**Hand-over after the visit: CNC router with vacuum table**

The customer leases woodworking machines to joiners and sign makers. Each machine goes to a new shop every year or two, often an unheated one, and many users are barely trained. They want 200 a year of a three-axis CNC router with a vacuum table for wood, MDF, acrylic and some aluminium.

What they need:
- Working travel 1300 x 2500 x 200 mm. A 1220 x 2440 mm sheet must seal over the whole table, and each quarter must switch on its own by hand.
- The table bears 300 kg, evenly spread.
- Spindle 3 kW at 18,000 rpm, for cutters up to 1 kg. Cutting loads reach 300 N sideways.
- Feed 23 m/min along and across, 4 m/min up and down.
- Cut parts true to 0.3 mm.
- Users will run it into the ends of its travel at full speed. Nothing may bend.
- The spindle mustn't drop when the power fails.
- Users cut into tables, so the table must be renewable on site.

Where it goes:
- A bay 2.3 m wide, 3.7 m long and 2.5 m high must hold everything, at every position of the axes.
- The tail lift takes 1,400 kg.
- Control cabinet, vacuum pump and dust extractor stand apart and are ordered separately. The pump draws 0.8 bar below atmosphere through 50 mm PVC pipe; the extractor has a 100 mm hose. Compressed air is on hand. The machine must come away from all of these without anyone opening its wiring.

Factory cost should stay under 8,000 euros without cabinet, pump and extractor. Processes and suppliers are open.

The designer's answer:

**The sheet lies still**

The bay settles the layout. A table that carries the sheet past a fixed portal sweeps 2.52 + 2.5 = 5.02 m, and I have 3.7 m. So the table stands and a gantry runs over it.

Three load cases matter: 300 N sideways at the cutter, with the carriage at either end of the gantry; the gantry hitting its stops at 383 mm/s; and 300 kg on the table.

For the bed I weigh a casting against welded tube. One side beam in 120 x 320 x 6 tube weighs 5,043 mm² x 3,064 mm x 7.85 g/cm³ = 121 kg. Cast in iron with 20 mm walls it would weigh 353 kg. Two of those add 460 kg to a machine that I estimate at 1,100 kg, and the tail lift refuses it. Tube also needs no 3 m pattern. Seven cross members tie the side beams, and three box legs stand on six M20 feet.

The gantry beam is a 150 x 300 x 8 tube. Over 1,510 mm between the middles of the uprights, 300 N bends it by 0.004 mm. The same force, 395 mm below its middle, twists it by another 0.003 mm at the cutter. The give will therefore come from guides, belts and joints. One 20 mm profile rail runs along the beam's lower front edge and one on its top, about 305 mm apart. With the cutter at table height, the lower rail's two blocks share about 560 N.

**Driving 2.5 m**

A ball screw is out for the long axis. With a 25 mm lead it would turn at 920 rpm, and a 25 mm screw 2.9 m long starts to whirl below 500. I use module 1.5 racks with 20-tooth pinions. The Y racks hang teeth down outside the side beams, so that chips fall out.

The cost aim points to steppers without encoders. An 8.5 N m motor straight on the pinion would move 94 mm per turn, or 0.47 mm for each of 200 full steps, and the parts must be true to 0.3 mm. A 3:1 belt makes that 0.16 mm and gives 8.5 x 3 / 0.015 x 0.9 = 1,500 N at standstill and 750 N running. The motor then turns at 730 rpm for 23 m/min. The belt pulls 8.5 / 0.0159 = 534 N, and is good for 650.

One such drive serves X and one each side of Y. With the carriage at one end, that side of Y takes 95% of the cut, 286 N. This leaves 464 N for about 210 kg, or 2.2 m/s² before friction. A single Y motor with a cross shaft would have 450 N left for the whole 344 kg, and couldn't square the gantry. Three identical reducers make a batch of 600 a year.

The pinion is overhung. Its mesh lies 21 mm outside the first bearing, and the bearings are 36 mm apart, so the first one carries 1,500 / cos 20° x 57 / 36 = 2.5 kN at standstill. On Y the belt's 534 N brings this to about 2.7 kN, before any pretension. A 6002 has a static rating of about 2.85 kN, so hardly any margin is left.

Z travels only 200 mm, so a 25 x 5 ball screw suits it: 4 m/min needs 800 rpm. Its driver is set to 5.5 N m, which limits the thrust to 6,000 N. Against dropping there is a power-off brake on the motor. Two air cylinders also carry the weight: 2 x 691 mm² x 0.18 MPa = 250 N, against an estimated 24 kg of slide and 1 kg of cutter.

The spindle is a bought air-cooled motor with an ER25 collet. A water-cooled one could freeze in an unheated shop. Carriage and slide are 20 mm aluminium plates, which keeps the moving mass low and takes threads on every face.

For full-speed hits, two polyurethane buffers, 32 x 40 on 40 mm posts, meet the gantry at each end. The gantry brings ½ x 344 x 0.383² = 25 J, and about 28 J with the turning motors. With the carriage at one end, the nearer buffer gets about 17 J of that. Its motor also pushes on until it loses step: 750 N over 20 mm, half the buffer's length, adds 15 J at worst and makes 32 J. I expect a 25 x 30 buffer, as on Z, to take 18.5 J, so 2 mm of that push would use up the 1.5 J it has to spare. A 32 x 40 has 2.2 times the volume and should take 40 J.

On X one 25 x 20 buffer at each end meets the carriage. About 85 kg at 383 mm/s brings 6 J, and nearly 8 J with the turning motor. 750 N over 10 mm adds 7.5 J at worst and makes 15 J. With two thirds of the volume of a 25 x 30, this buffer should take only 12 J.

**Holding the sheet**

The table is two 20 mm layers of PVC. Aluminium would dull a cutter made for wood that touches it; PVC can be skimmed by the machine itself, and cement seals it. The lower boards carry the air channels, the upper ones the grooves. One 20 mm layer alone would sag 0.16 mm under 300 kg between cross members 400 mm apart. Two layers cemented into one plate sag an eighth of that, channels ignored.

Sixteen grooved fields lie in four rows. The end rows are one pad shorter, so the grooves span 1156 x 2421 mm and a full sheet covers them by 9.5 mm at each end. With the other three ports of its quarter plugged, a part that covers one end field is held by about 63,000 mm² of groove x 0.08 MPa = 5.0 kN. At a friction of 0.3 that resists 1.5 kN, five times the cut.

Four 1 inch ball valves behind the front panel each serve a quarter. They branch from a 50 mm pipe that leaves at the rear for the pump.

**Straightness, wiring and moves**

Welding pulls long frames out of true. Bed, uprights and beam are welded and stress relieved, and only then are the seats for rails and racks milled, each with a 3 mm shoulder to push against. Steel plates are laser-cut and tubes sawn; at 200 a year no press tool pays. Drive parts are milled or turned from bar.

The beam's M10 screws sit in 11 mm holes. I run the gantry along its rails, square it, tighten, then ream and dowel through the joint. Each side homes on its own switch, which restores the squareness at every start.

All cables and the air for the cylinders end in one multipole connector on the bed's right side. They run through a chain of about 125 mm radius to the gantry and one of 120 mm to the carriage. The 12 mm spindle cable needs 90. A 100 mm hose rises from the brush shoe to a holder on top of the carriage, with a stub for the extractor. Seen from above, the shoe's rim ends 4 mm in front of the uprights' toes, so it passes them at both ends of X.

Assembly goes: bed; pipes and table; Y rails and foot plates; uprights; beam, squared and dowelled; carriage and Z; reducers, built on the bench and set into mesh; spindle and shoe; wiring; covers, air cylinders and hose; then skim the table, with a cutter set further out. The hood's roof, back and right side come off without undoing a wire, because chain and glands stay on the left side and on their own plate. One hand pump oils all guide blocks and the ball nut; the racks are greased by brush.

**Against the brief**

- Travel 1300 x 2500 x 200: met. The cutter tip reaches the table face at its lowest.
- Full sheet sealed, quarters switched by hand: met, once the plugs are lifted out of the eight rear ports.
- 300 kg on the table: met. The boards sag 0.02 mm and the cross members, each with 467 N spread over 1,150 mm, 0.03 mm; together that is well under 0.3 mm.
- 3 kW at 18,000 rpm: met. 1.6 N m on a 12 mm cutter is 267 N continuous; 300 N draws on the short-term torque.
- Cutters to 1 kg: the cylinders balance the weight; running at 18,000 rpm is to be tested.
- 300 N at the cutter: met by the drives, with 750 N running in X and on each side of Y.
- Feeds: the sums give 23 and 4 m/min; to be tested under load.
- 0.3 mm: to be tested. The teeth have 0.1 mm of backlash. In an unheated shop, 10 K alters 2,500 mm of steel rack by 0.29 mm, so the controller must correct its scale for temperature.
- Full-speed stops: missed on X by the sum above, with 15 J against the buffer's 12. Before release both X buffers must be made larger; the model still has the 25 x 20. On Y the nearer buffer takes the hit, with 32 J of its 40. That nothing bends is still to be tested: before release, all four Y buffers must stand a full-speed hit with the carriage at one end, and both larger X buffers must stand one too. Z misses as well: 3,000 N of running thrust over 15 mm, half the length of its 25 x 30 buffer, is 45 J at worst against 18.5. Its buffers must be made larger or its driver's current set lower, and then tried at full speed.
- Spindle held without power: met by the brake, with or without air. Without air it has to hold 245 N on a 5 mm lead, only 0.2 N m.
- Renewable table: met. Each half is held by 16 screws from below, with sealant at two pipes, and changes as one cemented unit. It weighs about 85 kg, so the change takes four people or a hoist.
- Bay: met, at 2.03 m wide and 2.22 m high. The length is about 3.33 m, because the dust hose hangs some 190 mm past the front when the gantry is there.
- 1,400 kg: about 1,100 by estimate; to be weighed.
- Separate units: met, with one plug, one pipe and one hose, if the pipe's plain end is joined to the pump's by a clipped rubber sleeve, which isn't in the model yet.
- Cost: not costed; the parts list must be priced against the 8,000 euros. Steppers without encoders, welded tube and three like reducers serve it.

Some weak spots stay open. A stalled axis loses its place until it is homed again, which the operating instructions must say. At a full stall the Y pinions' first bearings have hardly any margin, and pretension may use it up: they must be worked out with it before release, or changed to 6202, rated at 3.75 kN. Carriage plate, deck and top plate are reamed together, so they are replaced as a set. The X chain's bend stands about 15 mm past the beam's end at home, still inside the machine's width.

design.py (build123d, millimetres) builds the pieces and their assembly, and ends with product, the parts list, where each made piece names the folder of its shop programs. Its other words: bodies: what moves as one, the first standing still; joins: how the copies of a body hold; joints: a tree, each at 0 in the pose drawn; couples: gears, screws, belts and cables; cables: drawn only; order: each copy with the way it comes from, and how far; show: about six seconds of the product at work; bends: pressed aside as the other moves; carries: the load of its use; yearly: how many are made in a year; spec: the ratings, loads, sizes and flows of such a product; drives: what moves each axis; tools: tool points with their payload; tolerances: datums, sizes and fits that matter, by piece. Part 1 of 4:

FILE: design.py
"""HM-1325 three-axis CNC router with a four-zone vacuum table. x across, y from the valve end to the rear, z up."""
from contextlib import contextmanager
from math import acos, asin, atan2, cos, degrees, hypot, pi, radians, sin, tan

from build123d import *


SIDES = (-1, 1)
UP, DOWN, FRONT, REAR, LEFT, RIGHT = (0, 0, 1), (0, 0, -1), (0, -1, 0), (0, 1, 0), (-1, 0, 0), (1, 0, 0)


def grid(xs, ys):
    return [(x, y) for x in xs for y in ys]


def pair(half, middle=0):
    return (middle - half, middle + half)


def row(count, pitch, middle=0):
    return [middle + (k - (count - 1) / 2) * pitch for k in range(count)]


def polar(r, angle):
    return (r * cos(radians(angle)), r * sin(radians(angle)))


# ---- Axes: where they stand, and their travel from there
GANTRY_Y, CARRIAGE_X, SLIDE_Z = 2500, 20, 920  # the beam's face, the carriage's middle, the slide's lower edge
Y_RANGE, X_RANGE, Z_RANGE = (-2260, 240), pair(650, -CARRIAGE_X), (-95, 105)

# ---- Metric threads
PITCH = {4: 0.7, 5: 0.8, 6: 1, 8: 1.25, 10: 1.5, 20: 2.5}
CLEAR = {4: 4.5, 5: 5.5, 6: 6.6, 8: 9, 10: 11}
COUNTERBORE, SUNK = {5: 10, 6: 11, 8: 15}, 9
WASHER_T = 1.6  # ISO 7089, M6 and M8
LEAD_IN = 0.5
DOWEL_D, DOWEL_L, DOWEL_TIGHT, DOWEL_SLIP, DOWEL_CORE = 8, 24, 7.97, 8.02, 7.8  # ISO 2338 m6, its two reamers and their drill

# ---- Bed
BED_L, BED_HALF, FRAME_T = 3080, 695, 8
FOOT_H = 20
FOOT_X, FOOT_PAD, FOOT_STUD = 735, (80, 6), 136  # plumb under the hand hole, for a straight socket wrench
LEG_HALF, LEG_H, LEG_KNEE, LEG_D, LEG_T, LEG_BEND_R, HAND_HOLE = 785, 280, 105, 190, 6, 8, 70
LEG_YS = row(3, 1275, BED_L / 2)
LEG_SOLE_L, LEG_SOLE_T = 2 * (LEG_HALF - LEG_T - FOOT_X), 20
SIDE_W, SIDE_H, SIDE_WALL, TUBE_R = 120, 320, 6, 12
SIDE_Z = FOOT_H + LEG_H
SIDE_TOP, BED_INNER = SIDE_Z + SIDE_H, BED_HALF - SIDE_W
BEARER_W, BEARER_H, BEARER_WALL, BEARER_X = 50, 40, 3, BED_INNER + 25
BED_TOP = SIDE_TOP + BEARER_H
CROSS_W, CROSS_H, CROSS_WALL = 80, 80, 5
FRAME_WINDOW, FRAME_WINDOW_Z = (1080, 205), 188
STOP_Z, STOP_X = 495, 582
STOP_T = 20
STOP_OUTLINE = [(0, 0), (115, 0), (210, 22), (210, 75), (0, 75)]
STOP_SCREWS, STOP_BUFFER = grid((15, 83), (15, 57)), (193, 50)
BUFFER_D, BUFFER_L, BUFFER_POST = 25, 20, 50
LONG_BUFFER_L = 30
Y_BUFFER_D, Y_BUFFER_L, Y_BUFFER_POST = 32, 40, 40  # buffer and post together end the Y travel

# ---- Vacuum table
TABLE_W, TABLE_L, BOARD_T = 1260, 2520, 20
TABLE_TOP, ROW_L = BED_TOP + 2 * BOARD_T, TABLE_L / 4
CROSS_YS = row(7, 400, TABLE_L / 2)
FIELD_XS, GROOVE_W, GROOVE_DEPTH, GROOVE_PITCH, PADS = row(4, 300), 6, 5, 25, (10, 23)
END_PADS = PADS[1] - 1  # the end rows are a pad shorter, so that a 1220 x 2440 sheet covers every groove
CROSS_GROOVE_DEPTH = 4.5
PORT_Y, PORT_BORE, INSERT_D, INSERT_H = -4.5 * GROOVE_PITCH, 22, 36, 12  # from the middle of its row
PLUG_BORE, PLUG_SEAT, PLUG_LIFT = 28, 2, 30  # a plug lies on a shoulder in its insert
CHANNEL_W, CHANNEL_DEPTH, CHANNEL_L, OUTLET_Y = 40, 12, 330, 650
CHANNEL_YS = [(k + 0.5) * ROW_L + PORT_Y for k in (0, 1)]
BOARD_SCREW_X, BOARD_SEAM, BOARD_SUNK, TABLE_NUT_D, TABLE_NUT_FLANGE = 230, 22, 10, 9, 18
BOARD_SCREWS = grid(pair(BOARD_SCREW_X), [y - BOARD_SEAM for y in CROSS_YS[:4]])

# ---- Front panel, valves and pipes
PANEL_T, PANEL_Z, PANEL_H, PANEL_EAR = 3, 328, 332, 645
PANEL_SCREWS = grid(row(3, 618), [319]) + grid(row(3, 562), [19])
VALVE_PITCH, VALVE_Y, VALVE_Z, VALVE_HALF, VALVE_NECK = 240, 40, 472, 38, 28
VALVE_XS, VALVE_SCREWS, LEVER_SEAT = row(4, VALVE_PITCH), grid([0], pair(31)), 57
G1, G1_PITCH, G1_DEPTH = 33.2, 2.309, 14  # ISO 228 pipe thread
MARK, MARK_PITCH = 10, 16  # three square holes beside each valve: x, z and the corner left blank
MARKS = [(-450, 475, (-1, 1)), (-232, 484, (1, 1)), (8, 484, (-1, -1)), (248, 484, (1, -1))]
MAIN_D, ZONE_D, PIPE_WALL, CEMENT = 50, 32, 3, 0.1  # ISO 727 PVC pipe
MAIN_X, MAIN_Z, MAIN_END = 480, 345, BED_L + 60
MAIN_STOP, MAIN_MOUTH, ZONE_STOP, ZONE_MOUTH, ZONE_Z = 32, 58, 23, 44, 555  # sockets, from a fitting's centre
ZONE_RUNS = {"Short": (VALVE_XS[3], OUTLET_Y), "Long": (VALVE_XS[2], TABLE_L - OUTLET_Y)}  # valve x, outlet y
PIPES = {"Manifold pipe": (MAIN_D, VALVE_PITCH - 2 * MAIN_STOP), "Manifold nipple": (MAIN_D, MAIN_X - VALVE_XS[3] - 2 * MAIN_STOP),
         "Main pipe": (MAIN_D, MAIN_END - VALVE_Y - MAIN_STOP), "Drop pipe": (ZONE_D, BED_TOP + BOARD_T - CHANNEL_DEPTH - ZONE_Z - ZONE_STOP),
         **{f"{kind} zone pipe": (ZONE_D, int(hypot(TABLE_W / 4 - x, y - VALVE_Y)) - 2 * ZONE_STOP) for kind, (x, y) in ZONE_RUNS.items()}}
PIPE_CLAMP_SCREWS = grid(pair(42), [0])

# ---- Guides HGR20 with HGH20CA blocks, and module 1.5 racks
RAIL_W, RAIL_H, RAIL_PITCH, RAIL_GRIP, GUIDE_H = 20, 17.5, 60, 9, 30
BLOCK_SCREWS = grid(pair(18), pair(16))  # along, across
Y_RAIL_L, X_RAIL_L, Z_RAIL_L, Y_RAIL_X = 3000, 1600, 660, 675
# Bed, uprights and beam are welded and stress relieved at 600 C; then their seats and joint faces are milled.
SEAT_YS, SEAT_T = (-15, 25), 10  # across, from the rail's middle
SHOULDER = 3  # the datum edge that each rail and rack is pushed against
MODULE, PINION_TEETH, X_RACK_TEETH, Y_RACK_TEETH, BACKLASH = 1.5, 20, 318, 636, 0.1
PINION_R = MODULE * PINION_TEETH / 2
RACK_W, RACK_GRIP, RACK_HOLE, RACK_SCREW_PITCH = 20, 13, 10.5, 125
Y_PITCH_Z, Y_RACK_SEAT_YS, Y_RACK_SEAT_T, RACK_BACK = 580, (-17, 28), 8, RACK_W - MODULE  # across, from the pitch line
X_PITCH_Y, X_RACK_SEAT_YS, X_RACK_SEAT_L = GANTRY_Y + 110, (-2, 28), 1500

# ---- Uprights: u outward from the inner face, v from the toe, h from the sole's underside
FOOT_PLATE_W, FOOT_PLATE_T, FOOT_SUNK, Y_BLOCK_HALF = 110, 15, 8, 155
UP_X, UP_Y, UP_Z = 660, GANTRY_Y - 160, SIDE_TOP + SEAT_T + GUIDE_H + FOOT_PLATE_T
UP_W, UP_L, UP_H, TOE_H, SLANT_V, SKIRT_U, SKIRT_H = 190, 420, 244, 25, GANTRY_Y - UP_Y, 103, 161
WALL_T, WEB_T, DRIVE_T, WELD_GAP = 8, 6, 10, 5
SOLE_T = HEAD_T = PAD_T = 13  # as milled
SOLE_SCREWS = grid([82], pair(180, UP_L / 2) + pair(100, UP_L / 2))
SOLE_DOWELS, SOLE_OIL_WAY, OIL_WAY_D = grid([82], pair(140, UP_L / 2)), (32, UP_L / 2), 26
HEAD_SCREWS, HEAD_DOWELS = grid((30, 160), pair(27, 367)), grid((30, 160), [367])  # behind the beam
BEAM_SCREWS, ACCESS_D = [(165, 190), (30, 228)], 19  # inside the beam, driven through plugged holes in its top
CABLE_WAY, CABLE_WAY_SIZE = (95, 352), (76, 44)
DRIVE_V, DRIVE_H, DRIVE_WINDOW, DRIVE_TOP = 255, Y_PITCH_Z - PINION_R - UP_Z, 160, 85
Y_SWITCH = (380, -143)
COVER_L, COVER_H, COVER_D, SHEET_T, SHEET_R = 330, 260, 165, 2, 2
LUG_L, LUG_W, LUG_T, LUG_HALF = 30, 30, 8, 130

# ---- Beam
BEAM_L, BEAM_D, BEAM_H, BEAM_WALL, BEAM_CAP_T = 1910, 150, 300, 8, 4
BEAM_Z = UP_Z + UP_H + HEAD_T + PAD_T
BEAM_TOP, LOW_RAIL_Z, TOP_RAIL_Y = BEAM_Z + BEAM_H, BEAM_Z + 17, GANTRY_Y + 30
X_STOP, X_STOP_X, X_STOP_Z, X_STOP_SCREWS, X_STOP_BUFFER = (40, 45, 62), 840, 1087, grid([8], pair(12)), 49
X_STOP_FLANGE, X_STOP_FLANGE_SCREWS = (20, 15), grid([29], pair(12))

# ---- Belt reducer: z along the pinion from the rack's base, the motor toward +y
PINION_Z, SHAFT_D, SHOULDER_D, SHAFT_END = (3, 23), 15, 19, 113
BEARING_D, BEARING_W, BEARING_RING, BEARING_LIP = 32, 9, 20.4, 27  # 6002 and 7002
JOURNAL = SHAFT_D + 0.01  # m5 in the inner rings
HOUSING_Z, HOUSING_D, FLANGE_D, FLANGE_T, HOUSING_WAY = 25, 42, 66, 8, 74
BEARING_ZS, MOUNT_Z, REDUCER_T = (28, 64), 70, 12
REDUCER_W, REDUCER_YS, CENTRES, ADJUST = 130, (-48, 157), 107.8, 6
HOUSING_SCREWS, HOUSING_SUNK = [polar(27, a) for a in range(45, 360, 90)], 7
REDUCER_SCREWS, POST_SPOTS = grid(pair(53), (-31, 45)), grid(pair(55), pair(28))
POST_D, POST_H, MOTOR_PLATE_L, MOTOR_PLATE_T = 14, 40, 90, 8
MOTOR_Z = MOUNT_Z + REDUCER_T + POST_H + MOTOR_PLATE_T
BELT_PITCH, BELT_W, BELT_T, PULLEY_TEETH, PULLEY_Z, PULLEY_W = 5, 25, 1.8, (60, 20), 84, 30  # HTD 425-5M-25
PULLEY_FLANGE, HUB_D, HUB_L = 1.5, 32, 10
PULLEY_RS = [teeth * BELT_PITCH / (2 * pi) - 0.57 for teeth in PULLEY_TEETH]
KEYS, KEY_L, KEY_Z = {12: (4, 2.5), 14: (5, 3), 15: (5, 3), 19: (6, 3.5)}, 25, 98  # DIN 6885: shaft, key width, depth in the shaft
KEY_BACK = 2 + KEY_L / 2  # from the end of a bought shaft to the middle of its key
JACK_BLOCK, JACK_Y, JACK_SCREWS = (50, 15, 15), 174.5, grid(pair(16), [0])
NEMA34 = dict(side=86, holes=69.6, hole=5.5, pilot=73, shaft=14, reach=37, length=114)
NEMA42 = dict(side=110, holes=89, hole=9, pilot=55.5, shaft=19, reach=55, length=115)
MOTOR_FLANGE = 10

# ---- Carriage and Z unit: heights on the upright plates count from their lower edge
PLATE_T, CARRIAGE_W, CARRIAGE_H, CARRIAGE_Z = 20, 292, 705, 920
CARRIAGE_Y = GANTRY_Y - SEAT_T - GUIDE_H  # the plate's rear face
X_BLOCK_HALF, Z_RAIL_X, Z_RAIL_MID, RISER = 105, 80, 335, 25
RISER_W, RISER_GROOVE, RISER_PLAY = 30, 2, 0.05
DECK_PAD = (60, 50, 20)
DECK_Z = BEAM_TOP + SEAT_T + GUIDE_H + DECK_PAD[2]
DECK_L, DECK_NOTCH, DECK_SCREW_XS, EDGE_DOWEL_XS = 390, (-85, 275), pair(40) + pair(125), pair(106)
DECK_RAIL, DECK_PINION = TOP_RAIL_Y - CARRIAGE_Y, X_PITCH_Y + PINION_R - CARRIAGE_Y
X_SWITCH, Z_SWITCH = (-110, 110), (125, 440)
DOG_FLATS, DOG_H, SENSING, SWITCH_L = 19, 38, 2, 55  # a switch trips about 10 before the buffer and stays on
CHEEK_W, CHEEK_T, CHEEK_SCREWS = 73, 4, row(4, 180, 360)
TOP_PLATE_D, TOP_SCREW_XS, TOP_Z = 125, pair(75) + pair(125), CARRIAGE_Z + CARRIAGE_H
SLIDE_GAP, SLIDE_W, SLIDE_H, Z_BLOCK_HS = RISER + GUIDE_H, 290, 385, (150, 340)
SLIDE_Y = CARRIAGE_Y - PLATE_T - SLIDE_GAP  # the slide's rear face
SCREW_OUT, SCREW_D, SCREW_LEAD = 28, 25, 5  # SFU2505
SCREW_Y = CARRIAGE_Y - PLATE_T - SCREW_OUT
SUPPORT_W, SUPPORT_D, SUPPORT_H, SUPPORT_SCREW_XS, SUPPORT_DOWEL_XS, SUPPORT_ZS = 110, 50, 40, pair(44), pair(30), (1080, 1480)
CAP, CAP_T, CAP_SCREWS, FLOAT = (54, 45), 12, grid(pair(20), pair(14)), 0.3
NIP = 0.1  # the thrust pair stands proud of its seat, so that the cap clamps it
NUT_Z, NUT_D, NUT_FLANGE, NUT_PORT, BRACKET_H = 1245, 40, 10, (-40, 12, -5), 50
NUT_SCREWS = [polar(25.5, a) for a in (-45, 0, 45, 135, 180, 225)]
BRACKET_SCREWS, BRACKET_BUFFER = grid(pair(40), (12, 38)), (44, 10)
COUPLING_Z, COUPLING_D, COUPLING_L, SCREW_END_D, SCREW_END = 1552, 40, 66, 12, 80
COUPLING_HUBS = [(SCREW_END_D, 15), (NEMA42["shaft"], 52)]  # bore, height of the set screw
HOOD_L, HOOD_Z, HOOD_H, HOOD_BEVEL, HOOD_SCREW_YS = DECK_L + SHEET_T, 1296, 327, (72, 47), (40, 240)
HOOD_GLANDS, GLAND_D = [(-75, 80), (0, 32), (80, 75)], 25  # spindle, Z motor, fan
HOOD_WINDOW, HOOD_BACK_SCREW_X = (84, 36), -60
GLAND_PLATE_D, GLAND_PLATE_T, ROOF_LAP, ROOF_SCREWS, AIR_WAYS = 130, 4, 22, grid(pair(100), [119]), grid(pair(120), [62])
GLAND_PLATE_Z = HOOD_Z + HOOD_H - SHEET_T - GLAND_PLATE_T
HOOD_POST, POST_SIDE_SCREWS, POST_SCREWS = (15, 30, 227), (20, 178), (40, 195)  # heights from its foot
HOOD_POST_X, HOOD_POST_Z = (CARRIAGE_W - HOOD_POST[0]) / 2, GLAND_PLATE_Z - HOOD_POST[2]

# ---- Central oiling: one distributor each on beam, deck and slide
DISTRIBUTOR, DISTRIBUTOR_SCREWS, OIL_OUTLETS, OIL_FITTING = (14, 84, 16), grid([0], pair(35)), row(5, 12), 8
BEAM_DISTRIBUTOR, DECK_DISTRIBUTOR, SLIDE_DISTRIBUTOR = (700, 240), (122, 190), (-137, sum(Z_BLOCK_HS) / 2)
OILER, OILER_SCREWS, OILER_OUTLET = (880, 180), grid(pair(42), [0]), (-22, 35, 37)  # on the beam's back
NIPPLE, DECK_OIL_WAY, OIL_ELBOW, OIL_ELBOW_OUT, OIL_ELBOW_L = (47, 0, 24), 30, (-115, 570), (0, -18, 7), 24

# ---- Spindle, shoe, balance cylinders and hose
SPINDLE_PLATE, SPINDLE_PLATE_SCREWS, SPINDLE_SCREWS = (160, 240, 35), grid(pair(66), (80, 215)), grid(pair(35), (30, 190))
TRAM_DOWEL = (0, 140)  # the spindle is set plumb about it
SPINDLE_W, SPINDLE_H, SPINDLE_Z, NOSE_D, COWL_H = 100, 240, SLIDE_Z - 8, 80, 62
POWER_SPOT, FAN_SPOT, PLUG_H = (0, 27), (30, 27), COWL_H + 18
TOOL_Y = SLIDE_Y - PLATE_T - SPINDLE_PLATE[2] - SPINDLE_W / 2
COLLET_Z, CUTTER_D, CUTTER_OUT = SPINDLE_Z - 85, 12, 32
SHOE_Z, SHOE_T, SHOE_R, SHOE_ENDS, BAND_H, BRUSH_H, BRUSH_T = SLIDE_Z - 15, 3, 68, (-150, 48), 45, 110, 10
SHOE_Y = -12  # from the tool; band and brush pass in front of the uprights at every height
SHOE_SPAN, SHOE_MID = SHOE_ENDS[1] - SHOE_ENDS[0], sum(SHOE_ENDS) / 2
BRUSH_SCREWS, EAR_L, EAR_H, EAR_SCREW_HS = grid(pair(60), [-20]), 135, 75, (15, 45)
HOSE_D, HOSE_WALL, HOSE_RIB, HOSE_AT, SPIGOT_L, CUFF_L, CUFF_FREE = 100, 1.5, 14, (-154, SHOE_Y), 40, 36, 5
STUB_D, STUB_LEAD, SPIGOT_PLAY = 99, 3, 0.3  # EN 1506 male end for the extractor's 100 mm hose
HOSE_WAY = [(-149, -25, 155), (-112, -70, 248), (-42, -110, 345), (18, -135, 448), (50, -150, 560), (61, -160, 688), (56, -155, 830), (40, -132, 975)]
HOSE_PARTING, HOSE_FOLDS = 0.61, (0.55, 0.67)  # shares of its length, where it stands upright
# Balance cylinders, ISO 15552 with a bore of 32
ROD_X, ROD_D, ROD_L, ROD_THREAD, ROD_PITCH, ROD_NUT_H = 120, 12, 520, 22, 1.25, 5
CYLINDER_BORE, CYLINDER_L, BARREL_D, END_BLOCK, CYLINDER_BOSS = 32, 474, 38, (45, 25), (30, 16)
CYLINDER_SCREWS, CYLINDER_PORT, BARREL_THREAD = grid(pair(16.25), pair(16.25)), (0, 42, 15), 6
BARREL_L = CYLINDER_L - 2 * (END_BLOCK[1] - BARREL_THREAD)
HOLDER_T, HOLDER_R, HOLDER_EDGE, HOLDER_FLAT, HOLDER_TILT, HOLDER_REACH, RING_R = 3, 3, 26, 34, 25, 96, 64
CONDUIT_OUT, CONDUIT_T, CONDUIT_SCREWS = SLIDE_Y - PLATE_T / 2 - TOOL_Y - POWER_SPOT[1], 4, grid(pair(18), [0])  # plumb over the power plug

# ---- Energy chains and troughs
CHAIN_PITCH, CHAIN_W, CHAIN_H, CHAIN_WALL, CHAIN_BAR, CHAIN_SCREW = 56, 100, 45, 7, 5, 37
X_LYING, X_BEND = 7, [9, 36, 63, 90, 116, 143, 157]  # links in the trough, and the R120 bend, which stays clear of its end wall
X_CHAIN = [0] * X_LYING + X_BEND + [162] * 6 + [180]  # the heading of each link
Y_CHAIN = [0] * 22 + [180 * k / 7 for k in range(1, 7)] + [180] * 4  # R125, ten diameters of the spindle's cable
X_CHAIN_Y, Y_CHAIN_X, HANGER_V, BELT_GUARD = GANTRY_Y + 295, 807, 185, (UP_L, 86, 6)
GUARD_WAY_V, GUARD_WAY = 110, (46, 66)
CHAIN_SPACER = (30, 90, 15)  # leaves the loop headroom under the belt guard
X_TROUGH_W, Y_TROUGH_W, TROUGH_BACK, TROUGH_LIP, TROUGH_SCREW_H = 210, 116, 80, 48, 66
TROUGH_T, TROUGH_R, X_TROUGH_RISE, TROUGH_WINDOW, TROUGH_WINDOWS = 3, 3, 2, (160, 86), grid(pair(UP_X + UP_W / 2), [57])
X_TROUGH_SCREWS, Y_TROUGH_L, Y_TROUGH_Y = row(6, 350), 1750, 2115
HANGER_YS, HANGER, HANGER_T, HANGER_SCREW_HS = row(4, 546, 2139), (40, 165, 190), 6, (135, 175)
CHAIN_ANGLE, CHAIN_ANGLE_SCREWS = (60, 30, 5), grid(pair(25), [19])
CONNECTOR_Y, CONNECTOR_BOX, CONNECTOR_SCREWS = 1320, (104, 74), grid(pair(38), pair(58))
BED_EARTH, BEAM_EARTHS, DECK_EARTHS, HOOD_EARTH = (1410, 375), grid((770, 805), [170]), [(-115, 190), (-132, 160)], (-132, 95)
X_TROUGH_EARTH, Y_TROUGH_EARTH, LUG_RING_T, SERRATED_T = (880, 160), (660, -42), 1, 0.7


def chain_pins(headings):
    pins = [(0, 0)]
    for heading in headings:
        step = polar(CHAIN_PITCH, heading)
        pins.append((pins[-1][0] + step[0], pins[-1][1] + step[1]))
    return pins


X_PINS, Y_PINS = chain_pins(X_CHAIN), chain_pins(Y_CHAIN)
HOOD_HALF = CARRIAGE_W / 2 + SHEET_T
X_CHAIN_START = (CARRIAGE_X - HOOD_HALF - 2 + X_PINS[-1][0], X_CHAIN_Y, BEAM_Z + X_TROUGH_RISE + TROUGH_T + CHAIN_H / 2)
X_CHAIN_TOP = X_CHAIN_START[2] + X_PINS[-1][1] + CHAIN_H / 2
GUARD_Z = UP_Z - SKIRT_H - BELT_GUARD[2]
Y_CHAIN_TOP = GUARD_Z - CHAIN_SPACER[2]
Y_CHAIN_START = (Y_CHAIN_X, UP_Y + HANGER_V - CHAIN_PITCH / 2 - Y_PINS[-1][0], Y_CHAIN_TOP - CHAIN_H / 2 - Y_PINS[-1][1])
Y_TROUGH_Z = Y_CHAIN_START[2] - CHAIN_H / 2 - TROUGH_T

# ======== Features, called inside a BuildPart
STANDS, HANGS, CUT = (Align.CENTER, Align.CENTER, Align.MIN), (Align.CENTER, Align.CENTER, Align.MAX), Mode.SUBTRACT


def facing(way, points):
    """Places on a face that looks that way."""
    return [Plane(point, z_dir=way).location for point in points]


def top(spots, z):
    return [Pos(x, y, z) for x, y in spots]


def bottom(spots, z=0):
    return [Pos(x, y, z) * Rot(180, 0, 0) for x, y in spots]


def shifted(spots, *offsets):
    return [(x + dx, y + dy) for dx, dy in offsets for x, y in spots]


def symmetric(half):
    return half + [(-x, y) for x, y in reversed(half)]


def block(xs, ys, zs, mode=Mode.ADD):
    with Locations((xs[0], ys[0], zs[0])):
        Box(xs[1] - xs[0], ys[1] - ys[0], zs[1] - zs[0], align=Align.MIN, mode=mode)


def disc(d, z0, z1, mode=Mode.ADD, plane=Plane.XY):
    with Locations(plane.offset(z0)):
        Cylinder(d / 2, z1 - z0, align=STANDS, mode=mode)


def hexagon(flats, z0, z1, mode=Mode.ADD):
    with BuildSketch(Plane.XY.offset(z0)) as outline:
        RegularPolygon(flats / 2, 6, major_radius=False)
    extrude(outline.sketch, z1 - z0, mode=mode)


def prism(corners, t, plane=Plane.XY, mode=Mode.ADD):
    with BuildSketch(plane) as outline:
        Polygon(*corners, align=None)
    extrude(outline.sketch, t, dir=plane.z_dir, mode=mode)


def rounded(size, r, zs, at=(0, 0), mode=Mode.ADD):
    with BuildSketch(Plane.XY.offset(zs[0])) as outline:
        with Locations(at):
            RectangleRounded(*size, r)
    extrude(outline.sketch, zs[1] - zs[0], mode=mode)


def turned(profile, mode=Mode.ADD):
    """A body of revolution about z, from (diameter, z) corners."""
    with BuildSketch(Plane.XZ) as section:
        Polygon(*[(d / 2, z) for d, z in profile], align=None)
    revolve(section.sketch, Axis.Z, mode=mode)


def box_tube(w, h, wall, r, length):
    """A hollow section along x, lying on z = 0."""
    with BuildSketch(Plane.YZ) as section:
        with Locations((0, h / 2)):
            RectangleRounded(w, h, r)
            RectangleRounded(w - 2 * wall, h - 2 * wall, r - wall, mode=CUT)
    extrude(section.sketch, length / 2, both=True)


def folded(corners, t, r, width, plane):
    """Bent sheet: corners follow its outside and turn left; r is the inside radius."""
    points = [Vector(*corner) for corner in corners]
    normals = [(b - a).normalized().rotate(Axis.Z, 90) for a, b in zip(points, points[1:])]
    inner = [p + (m + n) * (t / (1 + m.dot(n))) for p, m, n in zip(points, normals[:1] + normals, normals + normals[-1:])]
    with BuildSketch(plane) as section:
        Polygon(*points, *reversed(inner), align=None)
        for line, radius in ((points, r + t), (inner, r)):
            fillet([v for v in section.vertices() if any((Vector(v) - p).length < 0.01 for p in line[1:-1])], radius)
    extrude(section.sketch, width / 2, both=True)


def holes(places, d, depth):
    with Locations(*places):
        Cylinder(d / 2, depth, align=HANGS, mode=CUT)


def drilled(places, d, depth):
    """Blind holes that end in the drill's point."""
    holes(places, d, depth)
    with Locations(*[place * Pos(0, 0, -depth) for place in places]):
        Cone(0, d / 2, 0.3 * d, align=HANGS, mode=CUT)


def tapped(places, m, depth, fine=None):
    """Blind threads; the core hole runs three pitches deeper."""
    pitch = fine or PITCH[m]
    holes(places, m, depth)
    drilled(places, round(m - pitch, 1), depth + 3 * pitch)


def dowelled(places):
    """Blind holes, reamed for a pressed dowel that stands out by half."""
    holes(places, DOWEL_TIGHT, DOWEL_L / 2 + 2)
    drilled(places, DOWEL_CORE, DOWEL_L / 2 + 4)


def keyseat(d, z):
    """On the +x side of a shaft along z."""
    w, depth = KEYS[d]
    with BuildSketch(Plane.YZ.offset(d / 2 - depth)) as outline:
        with Locations((0, z)):
            SlotOverall(KEY_L, w, rotation=90)
    extrude(outline.sketch, w, mode=CUT)


def key_top(d):
    return d / 2 + KEYS[d][0] - KEYS[d][1]


def keyed_bore(d, z0, z1):
    disc(d + 0.03, z0, z1, CUT)
    block((0, key_top(d) + 0.3), pair(KEYS[d][0] / 2), (z0, z1), CUT)


def counterbored(places, m, through, sunk=SUNK):
    holes(places, CLEAR[m], through)
    holes(places, COUNTERBORE[m], sunk)


def seat(place, d, depth):
    """A fitting bore with its lead-in."""
    holes([place], d, depth)
    with Locations(place):
        Cone(d / 2, d / 2 + LEAD_IN, LEAD_IN, align=HANGS, mode=CUT)


def slots(spots, m, t):
    with BuildSketch() as outline:
        with Locations(*spots):
            SlotCenterToCenter(ADJUST, CLEAR[m], rotation=90)
    extrude(outline.sketch, t, mode=CUT)


def rail_screws(length):
    return grid(row(round(length / RAIL_PITCH), RAIL_PITCH), [0])


def rack_screws(length):
    return grid(row(round(length / RACK_SCREW_PITCH), RACK_SCREW_PITCH), [RACK_HOLE])


X_RACK_SCREWS, Y_RACK_SCREWS = rack_screws(X_RACK_SEAT_L), rack_screws(Y_RAIL_L)


# ======== Bed
def make_leg_face():
    with BuildPart() as p:
        prism(symmetric([(LEG_HALF, 0), (LEG_HALF, LEG_KNEE), (BED_HALF, LEG_H)]), LEG_T)
    return p.part


def make_leg_flank():
    lean, rise, hole = LEG_HALF - BED_HALF, LEG_H - LEG_KNEE, LEG_HALF - FOOT_X - LEG_T / 2
    with BuildPart() as p:
        folded([(0, 0), (0, LEG_KNEE), (-lean, LEG_H)], LEG_T, LEG_BEND_R, LEG_D - 2 * LEG_T, Plane.XZ)
        holes(facing((rise, 0, lean), [(-hole, 0, LEG_KNEE + hole * rise / lean)]), HAND_HOLE, LEG_T)
    return p.part


def make_leg_top():
    with BuildPart() as p:
        Box(2 * (BED_HALF - LEG_T), LEG_D - 2 * LEG_T, LEG_T, align=STANDS)
        holes(top(shifted(PIPE_CLAMP_SCREWS, (MAIN_X, 0)), LEG_T), 6, LEG_T)
    return p.part


def make_leg_sole():
    with BuildPart() as p:
        Box(LEG_SOLE_L, LEG_D - 2 * LEG_T, LEG_SOLE_T, align=STANDS)
        holes([Pos(0, 0, LEG_SOLE_T)], 20, LEG_SOLE_T)
    return p.part


def side_beam(side):
    """Along x; its +y face looks to the machine's left."""
    outside = lambda spots: facing((0, -side, 0), [(y - BED_L / 2, -side * SIDE_W / 2, z - SIDE_Z) for y, z in spots])
    with BuildPart() as p:
        box_tube(SIDE_W, SIDE_H, SIDE_WALL, TUBE_R, BED_L - 2 * FRAME_T)
        holes(outside([(UP_Y + Y_SWITCH[0] + Y_RANGE[1], UP_Z + Y_SWITCH[1])]), 6, SIDE_WALL)
        if side > 0:
            holes(outside([BED_EARTH] + grid(HANGER_YS, [Y_TROUGH_Z - HANGER_T + h for h in HANGER_SCREW_HS])), 6, SIDE_WALL)
    return p.part


def make_left_side_beam():
    return side_beam(-1)


def make_right_side_beam():
    return side_beam(1)


def make_cross_member():
    with BuildPart() as p:
        box_tube(CROSS_W, CROSS_H, CROSS_WALL, 2 * CROSS_WALL, 2 * BED_INNER)
        spots = grid(pair(BOARD_SCREW_X, -TABLE_W / 4) + pair(BOARD_SCREW_X, TABLE_W / 4), pair(BOARD_SEAM))
        holes(top(spots, CROSS_H), 7.5, CROSS_WALL)  # M6, with room for the frame's scatter
        holes(bottom(spots), 14, CROSS_WALL)  # for the screw and its driver
    return p.part


def make_bearer():
    with BuildPart() as p:
        box_tube(BEARER_W, BEARER_H, BEARER_WALL, 2 * BEARER_WALL, TABLE_L - FRAME_T)
    return p.part


def end_frame():
    """Closes both side beams, vents them and carries the stop plates."""
    rounded((2 * BED_HALF, SIDE_H), TUBE_R, (0, FRAME_T), (0, SIDE_H / 2))
    rounded(FRAME_WINDOW, 20, (0, FRAME_T), (0, FRAME_WINDOW_Z), CUT)
    holes(top(symmetric(shifted(STOP_SCREWS, (STOP_X, STOP_Z - SIDE_Z))), FRAME_T), 8, FRAME_T)


def make_front_frame():
    with BuildPart() as p:
        end_frame()
        block(pair(TABLE_W / 2), (SIDE_H, SIDE_H + BEARER_H), (0, FRAME_T))
        holes(top(shifted(PANEL_SCREWS, (0, PANEL_Z - SIDE_Z)), FRAME_T), 5, FRAME_T)
    return p.part


def make_rear_frame():
    with BuildPart() as p:
        end_frame()
        holes([Pos(MAIN_X, MAIN_Z - SIDE_Z, FRAME_T)], MAIN_D + 2, FRAME_T)
    return p.part


def flat_bar(length, w, t, spots, d):
    with BuildPart() as p:
        Box(length, w, t, align=STANDS)
        holes(top(spots, t), d, t)
    return p.part


def shouldered_bar(length, ys, t, edge, spots, d):
    """A seat along x; its shoulder stands on the +y side of the edge."""
    with BuildPart() as p:
        block(pair(length / 2), ys, (0, t))
        block(pair(length / 2), (edge, ys[1]), (t, t + SHOULDER))
        holes(top(spots, t), d, t)
    return p.part


def make_y_rail_seat():
    return shouldered_bar(Y_RAIL_L, SEAT_YS, SEAT_T, RAIL_W / 2, rail_screws(Y_RAIL_L), 5)


def make_y_rack_seat():
    return shouldered_bar(Y_RAIL_L, Y_RACK_SEAT_YS, Y_RACK_SEAT_T, RACK_BACK, Y_RACK_SCREWS, 6)


def make_stop_plate():
    with BuildPart() as p:
        prism(STOP_OUTLINE, STOP_T)
        fillet(p.edges().filter_by(Axis.Z), 3)
        holes(top(STOP_SCREWS, STOP_T), CLEAR[8], STOP_T)
        holes(top([STOP_BUFFER], STOP_T), 6, STOP_T)
    return p.part


def make_front_panel():
    valves = grid(VALVE_XS, [VALVE_Z - PANEL_Z])
    marks = [(x + i * MARK_PITCH / 2, z - PANEL_Z + j * MARK_PITCH / 2) for x, z, blank in MARKS for i, j in grid(SIDES, SIDES) if (i, j) != blank]
    with BuildPart() as p:
        prism(symmetric([(BED_INNER, 0), (BED_INNER, PANEL_H - 66), (PANEL_EAR, PANEL_H - 35), (PANEL_EAR, PANEL_H)]), PANEL_T)
        fillet(p.edges().filter_by(Axis.Z), 3)
        holes(top(valves, PANEL_T), VALVE_NECK + 2, PANEL_T)
        holes(top(PANEL_SCREWS + shifted(VALVE_SCREWS, *valves), PANEL_T), CLEAR[5], PANEL_T)
        with Locations(*marks):
            Box(MARK, MARK, PANEL_T, align=STANDS, mode=CUT)
    return p.part


def chain_screws(along):
    return grid([along], pair(CHAIN_SCREW))


def make_y_trough():
    """Along x, which points to the machine's front."""
    with BuildPart() as p:
        folded(symmetric([(-Y_TROUGH_W / 2, TROUGH_LIP), (-Y_TROUGH_W / 2, 0)]), TROUGH_T, TROUGH_R, Y_TROUGH_L, Plane.YZ)
        holes(bottom(chain_screws(Y_TROUGH_Y - Y_CHAIN_START[1] - CHAIN_PITCH / 2)), CLEAR[5], TROUGH_T)
        holes(bottom(shifted([(b, a) for a, b in CONNECTOR_SCREWS], (Y_TROUGH_Y - CONNECTOR_Y, 0))), CLEAR[5], TROUGH_T)
        holes(bottom([Y_TROUGH_EARTH]), CLEAR[6], TROUGH_T)
    return p.part


def make_trough_hanger():
    """Its back lies on the side beam, at y = 0."""
    w, reach, high = HANGER
    with BuildPart() as p:
        folded([(0, high), (0, 0), (reach, 0)], HANGER_T, LEG_BEND_R, w, Plane.YZ)
        holes(facing(FRONT, [(0, 0, h) for h in HANGER_SCREW_HS]), CLEAR[6], HANGER_T)
    return p.part


def make_chain_spacer():
    return flat_bar(*CHAIN_SPACER, chain_screws(0), CLEAR[5])


# ======== Vacuum table and pipes
def make_backing_board():
    """One zone: an H of channels joins its four ports to the outlet."""
    with BuildPart() as p:
        block(pair(TABLE_W / 4), (0, TABLE_L / 2), (0, BOARD_T))
        with BuildSketch(Plane.XY.offset(BOARD_T)):
            with Locations(*grid([0], CHANNEL_YS)):
                SlotCenterToCenter(CHANNEL_L, CHANNEL_W)
            with Locations((0, sum(CHANNEL_YS) / 2)):
                Rectangle(CHANNEL_W, ROW_L)
        extrude(amount=-CHANNEL_DEPTH, mode=CUT)
        holes([Pos(0, OUTLET_Y, BOARD_T)], ZONE_D + CEMENT, BOARD_T)
        with Locations(*top(BOARD_SCREWS, BOARD_T)):
            CounterBoreHole(TABLE_NUT_D / 2, TABLE_NUT_FLANGE / 2 + 1, BOARD_SUNK, BOARD_T)
    return p.part


def field_ys(pads):
    """The first and last cross groove of a field that is so many pads long."""
    last = PADS[1] * GROOVE_PITCH / 2
    return last - pads * GROOVE_PITCH, last


def grid_panel(pads):
    """One row of four fields."""
    ports, fields = top(grid(FIELD_XS, [PORT_Y]), BOARD_T), grid(FIELD_XS, [sum(field_ys(pads)) / 2])
    with BuildPart() as p:
        Box(TABLE_W, ROW_L, BOARD_T, align=STANDS)
        with Locations(*ports):
            CounterBoreHole(PORT_BORE / 2, (INSERT_D + CEMENT) / 2, INSERT_H, BOARD_T)
        with BuildSketch(Plane.XY.offset(BOARD_T)):
            with Locations(*fields), GridLocations(GROOVE_PITCH, 0, PADS[0] + 1, 1):
                SlotCenterToCenter(pads * GROOVE_PITCH, GROOVE_W, rotation=90)
        extrude(amount=-GROOVE_DEPTH, mode=CUT)
        with BuildSketch(Plane.XY.offset(BOARD_T)):
            with Locations(*fields), GridLocations(0, GROOVE_PITCH, 1, pads + 1):
                Rectangle(PADS[0] * GROOVE_PITCH, GROOVE_W)
        extrude(amount=-CROSS_GROOVE_DEPTH, clean=False, mode=CUT)
    return p.part


def make_grid_panel():
    return grid_panel(PADS[1])


def make_end_grid_panel():
    return grid_panel(END_PADS)


def make_port_insert():
    with BuildPart() as p:
        disc(INSERT_D, 0, INSERT_H)
        disc(PORT_BORE, 0, INSERT_H, CUT)
        seat(Pos(0, 0, INSERT_H), PLUG_BORE, INSERT_H - PLUG_SEAT)
        with Locations(Pos(0, 0, INSERT_H), Pos(0, 0, INSERT_H) * Rot(0, 0, 90)):
            Box(INSERT_D + 2, GROOVE_W, GROOVE_DEPTH, align=HANGS, mode=CUT)
    return p.part


def sleeve(d, bore, length):
    with BuildPart() as p:
        with BuildSketch():
            Circle(d / 2)
            Circle(bore / 2, mode=CUT)
        extrude(amount=length)
    return p.part


def pipe(name):
    d, length = PIPES[name]
    return sleeve(d, d - 2 * PIPE_WALL, length)


def make_manifold_pipe():
    return pipe("Manifold pipe")


def make_manifold_nipple():
    return pipe("Manifold nipple")


def make_main_pipe():
    return pipe("Main pipe")


def make_drop_pipe():
    return pipe("Drop pipe")


def make_short_zone_pipe():
    return pipe("Short zone pipe")


def make_long_zone_pipe():
    return pipe("Long zone pipe")


# ======== Gantry
FOOT_BLOCK_SCREWS = shifted([(b, a) for a, b in BLOCK_SCREWS], *grid([0], pair(Y_BLOCK_HALF)))
FOOT_SHIFT = (UP_X - Y_RAIL_X, -UP_L / 2)


def make_foot_plate():
    """Its origin lies over the rail."""
    edge = FOOT_SHIFT[0] + SKIRT_U - 2
    with BuildPart() as p:
        block((edge - FOOT_PLATE_W, edge), pair(UP_L / 2), (0, FOOT_PLATE_T))
        counterbored(top(FOOT_BLOCK_SCREWS, FOOT_PLATE_T), 5, FOOT_PLATE_T, FOOT_SUNK)
        holes(top(shifted(SOLE_SCREWS, FOOT_SHIFT), FOOT_PLATE_T), CLEAR[10], FOOT_PLATE_T)
        holes(top(shifted(SOLE_DOWELS, FOOT_SHIFT), FOOT_PLATE_T), DOWEL_TIGHT, FOOT_PLATE_T)
        holes(top(shifted([SOLE_OIL_WAY], FOOT_SHIFT), FOOT_PLATE_T), OIL_WAY_D, FOOT_PLATE_T)
    return p.part


def make_sole_plate():
    with BuildPart() as p:
        Box(SKIRT_U, UP_L, SOLE_T, align=Align.MIN)
        holes(top(SOLE_SCREWS, SOLE_T), 10, SOLE_T)
        holes(top(SOLE_DOWELS, SOLE_T), DOWEL_SLIP, SOLE_T)
        holes(top([SOLE_OIL_WAY], SOLE_T), OIL_WAY_D, SOLE_T)
    return p.part


def upright_side(low):
    prism([(0, low), (UP_L, low), (UP_L, UP_H), (SLANT_V, UP_H), (0, TOE_H)], WALL_T)


def make_inner_wall():
    with BuildPart() as p:
        upright_side(SOLE_T)
    return p.part


def make_outer_wall():
    with BuildPart() as p:
        upright_side(-SKIRT_H)
        rounded((DRIVE_WINDOW, 2 * (SKIRT_H + DRIVE_TOP)), 12, (0, WALL_T), (DRIVE_V, -SKIRT_H), CUT)
    return p.part


def reducer_mount(at, t):
    holes(top([at], t), HOUSING_WAY, t)
    holes(top(shifted(REDUCER_SCREWS, at), t), 8, t)
    holes(top(shifted(JACK_SCREWS, (at[0], at[1] + JACK_Y)), t), 6, t)


def make_drive_wall():
    with BuildPart() as p:
        block((0, UP_L), (-SKIRT_H, SOLE_T), (0, DRIVE_T))
        block(pair(DRIVE_WINDOW / 2, DRIVE_V), (SOLE_T, DRIVE_TOP), (0, DRIVE_T))
        reducer_mount((DRIVE_V, DRIVE_H), DRIVE_T)
        holes(top([Y_SWITCH], DRIVE_T), 12, DRIVE_T)
    return p.part


def upright_web(high):
    step, outer = SKIRT_U + DRIVE_T, UP_W - WALL_T
    with BuildPart() as p:
        prism([(WALL_T, SOLE_T), (step, SOLE_T), (step, -SKIRT_H), (outer, -SKIRT_H), (outer, high), (WALL_T, high)], WEB_T)
    return p.part


def make_toe_web():
    return upright_web(TOE_H)


def make_rear_web():
    return upright_web(UP_H)


def make_slant_web():
    with BuildPart() as p:
        block(pair(UP_W / 2 - WALL_T), (WELD_GAP, int(hypot(SLANT_V, UP_H - TOE_H))), (-WEB_T, 0))
    return p.part


def beam_flange(t, screw_hole, dowel_hole):
    with BuildPart() as p:
        block((0, UP_W), (SLANT_V, UP_L), (0, t))
        rounded(CABLE_WAY_SIZE, 10, (0, t), CABLE_WAY, CUT)
        holes(top(HEAD_SCREWS + BEAM_SCREWS, t), screw_hole, t)
        holes(top(HEAD_DOWELS, t), dowel_hole, t)
    return p.part


def make_head_plate():
    return beam_flange(HEAD_T, 10, DOWEL_TIGHT)


def make_beam_pad():
    return beam_flange(PAD_T, CLEAR[10], DOWEL_SLIP)


def make_cover_lug():
    return flat_bar(LUG_L, LUG_W, LUG_T, [(0, 0)], 5)


def make_left_belt_guard():
    """Closes the upright from below."""
    with BuildPart() as p:
        Box(*BELT_GUARD, align=STANDS)
    return p.part


def make_right_belt_guard():
    """Closes the upright from below, carries the Y chain and lets its cables in."""
    t = BELT_GUARD[2]
    with BuildPart() as p:
        Box(*BELT_GUARD, align=STANDS)
        rounded(GUARD_WAY, 6, (0, t), (GUARD_WAY_V - UP_L / 2, 0), CUT)
        holes(top(chain_screws(HANGER_V - UP_L / 2), t), 5, t)
    return p.part


def make_drive_cover():
    """A pan, open toward +z; its walls meet edge to edge."""
    bend, gap = SHEET_T + SHEET_R, SHEET_T + 0.2
    with BuildPart() as p:
        for across, along, plane in ((COVER_L, COVER_H, Plane.XZ), (COVER_H, COVER_L, Plane.YZ)):
            folded(symmetric([(-across / 2, COVER_D), (-across / 2, 0)]), SHEET_T, SHEET_R, along - 2 * bend, plane)
            with BuildSketch(plane):
                with Locations(*grid(pair((across - SHEET_T) / 2), [(COVER_D + bend) / 2])):
                    Rectangle(SHEET_T, COVER_D - bend)
            extrude(amount=along / 2 - gap, both=True)
        for s in SIDES:
            holes(facing((0, s, 0), [(x, s * COVER_H / 2, COVER_D - LUG_L / 2) for x in pair(LUG_HALF)]), CLEAR[5], SHEET_T)
    return p.part


X_DOG = (CARRIAGE_X + X_RANGE[0] + X_SWITCH[0], CARRIAGE_Y + X_SWITCH[1])
BEAM_SPOTS = symmetric(shifted(BEAM_SCREWS, (UP_X, UP_Y - GANTRY_Y - BEAM_D / 2)))  # from the beam's middle


def make_beam():
    stops = symmetric(shifted(X_STOP_SCREWS + X_STOP_FLANGE_SCREWS, (X_STOP_X, X_STOP_Z - BEAM_Z)))
    back = lambda spots: facing(REAR, [(x, BEAM_D / 2, z) for x, z in spots])
    with BuildPart() as p:
        box_tube(BEAM_D, BEAM_H, BEAM_WALL, TUBE_R, BEAM_L - 2 * BEAM_CAP_T)
        holes(facing(FRONT, [(x, -BEAM_D / 2, z) for x, z in stops]), 8, BEAM_WALL)
        holes(back(grid(X_TROUGH_SCREWS, [X_TROUGH_RISE + TROUGH_SCREW_H]) + BEAM_EARTHS), 6, BEAM_WALL)
        holes(back(shifted(OILER_SCREWS, OILER) + shifted([(b, a) for a, b in DISTRIBUTOR_SCREWS], BEAM_DISTRIBUTOR)), 5, BEAM_WALL)
        holes([Pos(X_DOG[0], X_DOG[1] - GANTRY_Y - BEAM_D / 2, BEAM_H)], 6, BEAM_WALL)
        holes(top(BEAM_SPOTS, BEAM_H), ACCESS_D, BEAM_WALL)
        holes(bottom(BEAM_SPOTS), CLEAR[10], BEAM_WALL)
    return p.part


def make_beam_cap():
    with BuildPart() as p:
        rounded((BEAM_D, BEAM_H), TUBE_R, (0, BEAM_CAP_T))
    return p.part


def make_x_rail_seat():
    return shouldered_bar(X_RAIL_L, SEAT_YS, SEAT_T, RAIL_W / 2, rail_screws(X_RAIL_L), 5)


def make_x_rack_seat():
    return shouldered_bar(X_RACK_SEAT_L, X_RACK_SEAT_YS, SEAT_T, RACK_BACK, X_RACK_SCREWS, 6)


def make_x_stop():
    with BuildPart() as p:
        Box(*X_STOP, align=STANDS)
        block((0, X_STOP[0] / 2 + X_STOP_FLANGE[0]), pair(X_STOP[1] / 2), (0, X_STOP_FLANGE[1]))
        holes(top(X_STOP_FLANGE_SCREWS, X_STOP_FLANGE[1]), CLEAR[8], X_STOP_FLANGE[1])
        counterbored(top(X_STOP_SCREWS, X_STOP[2]), 8, X_STOP[2], 10)
        tapped(facing(LEFT, [(-X_STOP[0] / 2, 0, X_STOP_BUFFER)]), 6, 10)
    return p.part

def make_x_trough():
    bend, back = TROUGH_T + TROUGH_R, GANTRY_Y + BEAM_D
    with BuildPart() as p:
        folded([(0, TROUGH_BACK), (0, 0), (X_TROUGH_W, 0), (X_TROUGH_W, TROUGH_LIP)], TROUGH_T, TROUGH_R, BEAM_L - 2 * bend, Plane.YZ)
        folded(symmetric([(-BEAM_L / 2, TROUGH_LIP), (-BEAM_L / 2, 0)]), TROUGH_T, TROUGH_R, X_TROUGH_W - 2 * bend, Plane.XZ.offset(-X_TROUGH_W / 2))
        for spot in TROUGH_WINDOWS:  # for the cables and the beam's screws
            rounded(TROUGH_WINDOW, 6, (0, TROUGH_T), spot, CUT)
        holes(facing(FRONT, [(x, 0, TROUGH_SCREW_H) for x in X_TROUGH_SCREWS]), CLEAR[6], TROUGH_T)
        holes(bottom([X_TROUGH_EARTH]), CLEAR[6], TROUGH_T)
        holes(bottom(shifted(chain_screws(-CHAIN_PITCH / 2), (X_CHAIN_START[0], X_CHAIN_Y - back))), CLEAR[5], TROUGH_T)
    return p.part


# ======== Belt reducer, three alike
def pinion_outline():
    """Involute teeth of 20 degrees, one on +x."""
    base, root, tip = PINION_R * cos(radians(20)), PINION_R - 1.25 * MODULE, PINION_R + MODULE
    involute = lambda r: tan(acos(base / r)) - acos(base / r)
    half = lambda r: degrees((pi * MODULE / 2 - BACKLASH) / (2 * PINION_R) + involute(PINION_R) - involute(r))
    step, foot = 360 / PINION_TEETH, half(base) + 1.8
    with BuildSketch(Plane.XY.offset(PINION_Z[0])) as outline:
        with BuildLine():
            for a in (k * step for k in range(PINION_TEETH)):
                for s in SIDES:
                    Polyline(polar(root, a + s * foot), polar(root + 0.4, a + s * half(base)), polar(base, a + s * half(base)))
                    ThreePointArc(*[polar(r, a + s * half(r)) for r in (base, PINION_R, tip)])
                ThreePointArc(polar(tip, a - half(tip)), polar(tip, a), polar(tip, a + half(tip)))
                ThreePointArc(polar(root, a + foot), polar(root, a + step / 2), polar(root, a + step - foot))
        make_face()
    return outline.sketch


def make_pinion_shaft():
    with BuildPart() as p:
        extrude(pinion_outline(), PINION_Z[1] - PINION_Z[0], dir=UP)
        disc(SHOULDER_D, PINION_Z[1], BEARING_ZS[0])
        disc(JOURNAL, BEARING_ZS[0], SHAFT_END)
        chamfer(p.edges().sort_by(Axis.Z)[-1], LEAD_IN)
        keyseat(SHAFT_D, KEY_Z)
        tapped([Pos(0, 0, SHAFT_END)], 5, 12)
    return p.part


def make_bearing_housing():
    with BuildPart() as p:
        disc(HOUSING_D, HOUSING_Z, MOUNT_Z)
        disc(FLANGE_D, MOUNT_Z - FLANGE_T, MOUNT_Z)
        disc(BEARING_LIP, HOUSING_Z, MOUNT_Z, CUT)
        seat(Pos(0, 0, MOUNT_Z), BEARING_D, MOUNT_Z - BEARING_ZS[0])  # H7
        holes(top(HOUSING_SCREWS, MOUNT_Z), 5, FLANGE_T)
    return p.part


SPACER_L = BEARING_ZS[1] - BEARING_ZS[0] - BEARING_W
SLEEVES = {"Outer spacer": (BEARING_D - 0.2, BEARING_LIP, SPACER_L), "Inner spacer": (SHOULDER_D, SHAFT_D + 0.1, SPACER_L),
           "Pulley spacer": (SHOULDER_D, SHAFT_D + 0.1, PULLEY_Z - BEARING_ZS[1] - BEARING_W), "Motor post": (POST_D, CLEAR[6], POST_H),
           "End washer": (24, CLEAR[5], 3)}  # outside, bore, length


def make_outer_spacer():
    return sleeve(*SLEEVES["Outer spacer"])


def make_inner_spacer():
    return sleeve(*SLEEVES["Inner spacer"])


def make_pulley_spacer():
    return sleeve(*SLEEVES["Pulley spacer"])


def make_motor_post():
    return sleeve(*SLEEVES["Motor post"])


def make_end_washer():
    return sleeve(*SLEEVES["End washer"])


def make_reducer_plate():
    """The upper bearing stands proud of its housing and centres it in this plate."""
    with BuildPart() as p:
        block(pair(REDUCER_W / 2), REDUCER_YS, (0, REDUCER_T))
        disc(BEARING_LIP, 0, REDUCER_T, CUT)
        seat(Rot(180, 0, 0), BEARING_D, BEARING_ZS[1] + BEARING_W - MOUNT_Z)
        counterbored(top(HOUSING_SCREWS, REDUCER_T), 5, REDUCER_T, HOUSING_SUNK)
        slots(REDUCER_SCREWS, 8, REDUCER_T)
        holes(top(shifted(POST_SPOTS, (0, CENTRES)), REDUCER_T), 6, REDUCER_T)
        tapped(facing(REAR, [(0, REDUCER_YS[1], REDUCER_T / 2)]), 6, 20)
    return p.part


def motor_screws(frame):
    return grid(pair(frame["holes"] / 2), pair(frame["holes"] / 2))


def make_motor_plate():
    with BuildPart() as p:
        Box(REDUCER_W, MOTOR_PLATE_L, MOTOR_PLATE_T, align=STANDS)
        seat(Pos(0, 0, MOTOR_PLATE_T), NEMA34["pilot"] + 0.1, MOTOR_PLATE_T)  # NEMA 34
        holes(top(motor_screws(NEMA34), MOTOR_PLATE_T), 5, MOTOR_PLATE_T)
        slots(POST_SPOTS, 6, MOTOR_PLATE_T)
    return p.part


def make_jack_block():
    with BuildPart() as p:
        Box(*JACK_BLOCK, align=STANDS)
        holes(top(JACK_SCREWS, JACK_BLOCK[2]), CLEAR[6], JACK_BLOCK[2])
        holes(facing(REAR, [(0, JACK_BLOCK[1] / 2, REDUCER_T / 2)]), CLEAR[6], JACK_BLOCK[1])
    return p.part


# ======== Carriage
LOW_BLOCK_SCREWS = shifted(BLOCK_SCREWS, *grid(pair(X_BLOCK_HALF), [LOW_RAIL_Z - CARRIAGE_Z]))
TOP_BLOCK_SCREWS = shifted(BLOCK_SCREWS, *grid(pair(X_BLOCK_HALF), [DECK_RAIL]))
DECK_SCREWS, DECK_DOWELS = (grid(xs, [DECK_Z + PLATE_T / 2 - CARRIAGE_Z]) for xs in (DECK_SCREW_XS, EDGE_DOWEL_XS))
SUPPORT_SCREWS, SUPPORT_DOWELS = (grid(xs, [z + SUPPORT_H / 2 - CARRIAGE_Z for z in SUPPORT_ZS]) for xs in (SUPPORT_SCREW_XS, SUPPORT_DOWEL_XS))
ROD_SPOTS = grid(pair(ROD_X), [SLIDE_Y - PLATE_T / 2 - SCREW_Y])  # from the ball screw
TOP_SCREWS, TOP_DOWELS = (grid(xs, [SCREW_OUT + PLATE_T / 2]) for xs in (TOP_SCREW_XS, EDGE_DOWEL_XS))


def make_carriage_plate():
    rails = shifted([(b, a) for a, b in rail_screws(Z_RAIL_L)], *grid(pair(Z_RAIL_X), [Z_RAIL_MID]))
    with BuildPart() as p:
        block(pair(CARRIAGE_W / 2), (0, CARRIAGE_H), (0, PLATE_T))
        for x in pair(Z_RAIL_X):
            block(pair(RISER_W / 2 + RISER_PLAY, x), (0, CARRIAGE_H), (PLATE_T - RISER_GROOVE, PLATE_T), CUT)
        counterbored(top(LOW_BLOCK_SCREWS, PLATE_T), 5, PLATE_T)
        counterbored(top(DECK_SCREWS, PLATE_T), 8, PLATE_T)
        holes(top(rails + grid(pair(HOOD_POST_X), [HOOD_POST_Z + h - CARRIAGE_Z for h in POST_SCREWS]), PLATE_T), 5, PLATE_T)
        holes(top(SUPPORT_SCREWS + [OIL_ELBOW], PLATE_T), 8, PLATE_T)
        holes(top(SUPPORT_DOWELS, PLATE_T), DOWEL_TIGHT, PLATE_T)
        holes(top(DECK_DOWELS, PLATE_T), DOWEL_SLIP, PLATE_T)
        dowelled(facing(REAR, [(x, CARRIAGE_H, PLATE_T / 2) for x in EDGE_DOWEL_XS]))
        holes(top([Z_SWITCH], PLATE_T), 12, PLATE_T)
        tapped(facing(REAR, [(x, CARRIAGE_H, PLATE_T / 2) for x in TOP_SCREW_XS]), 8, 18)
        for s in SIDES:
            tapped(facing((s, 0, 0), [(s * CARRIAGE_W / 2, h, PLATE_T / 2) for h in CHEEK_SCREWS]), 5, 10)
    return p.part


def make_deck():
    with BuildPart() as p:
        block(pair(CARRIAGE_W / 2), (0, DECK_L), (0, PLATE_T))
        block((-CARRIAGE_W / 2, DECK_NOTCH[0]), (DECK_NOTCH[1], DECK_L), (0, PLATE_T), CUT)  # the cables come in here
        fillet(p.edges().filter_by(Axis.Z).filter_by_position(Axis.Y, DECK_NOTCH[1], DECK_L), 10)
        reducer_mount((0, DECK_PINION), PLATE_T)
        holes(top(TOP_BLOCK_SCREWS, PLATE_T), CLEAR[5], PLATE_T)
        holes(top([X_SWITCH], PLATE_T), 12, PLATE_T)
        holes(top(DECK_EARTHS, PLATE_T), 6, PLATE_T)
        holes(top(shifted(DISTRIBUTOR_SCREWS, DECK_DISTRIBUTOR), PLATE_T), 5, PLATE_T)
        holes([Pos(0, DECK_RAIL, PLATE_T)], DECK_OIL_WAY, PLATE_T)
        tapped(facing(FRONT, [(x, 0, PLATE_T / 2) for x in DECK_SCREW_XS]), 8, 18)
        dowelled(facing(FRONT, [(x, 0, PLATE_T / 2) for x in EDGE_DOWEL_XS]))
        tapped(facing(REAR, [(HOOD_BACK_SCREW_X, DECK_L, PLATE_T / 2)]), 5, 10)
        for s in SIDES:
            tapped(facing((s, 0, 0), [(s * CARRIAGE_W / 2, y, PLATE_T / 2) for y in HOOD_SCREW_YS]), 5, 10)
    return p.part


def make_deck_pad():
    return flat_bar(*DECK_PAD, BLOCK_SCREWS, CLEAR[5])


def make_rail_riser():
    return shouldered_bar(Z_RAIL_L, pair(RISER_W / 2), RISER + RISER_GROOVE, RAIL_W / 2, rail_screws(Z_RAIL_L), CLEAR[5])


def make_cheek():
    with BuildPart() as p:
        block((-CHEEK_W, 0), (0, CARRIAGE_H), (0, CHEEK_T))
        holes(top(grid([-PLATE_T / 2], CHEEK_SCREWS), CHEEK_T), CLEAR[5], CHEEK_T)
    return p.part
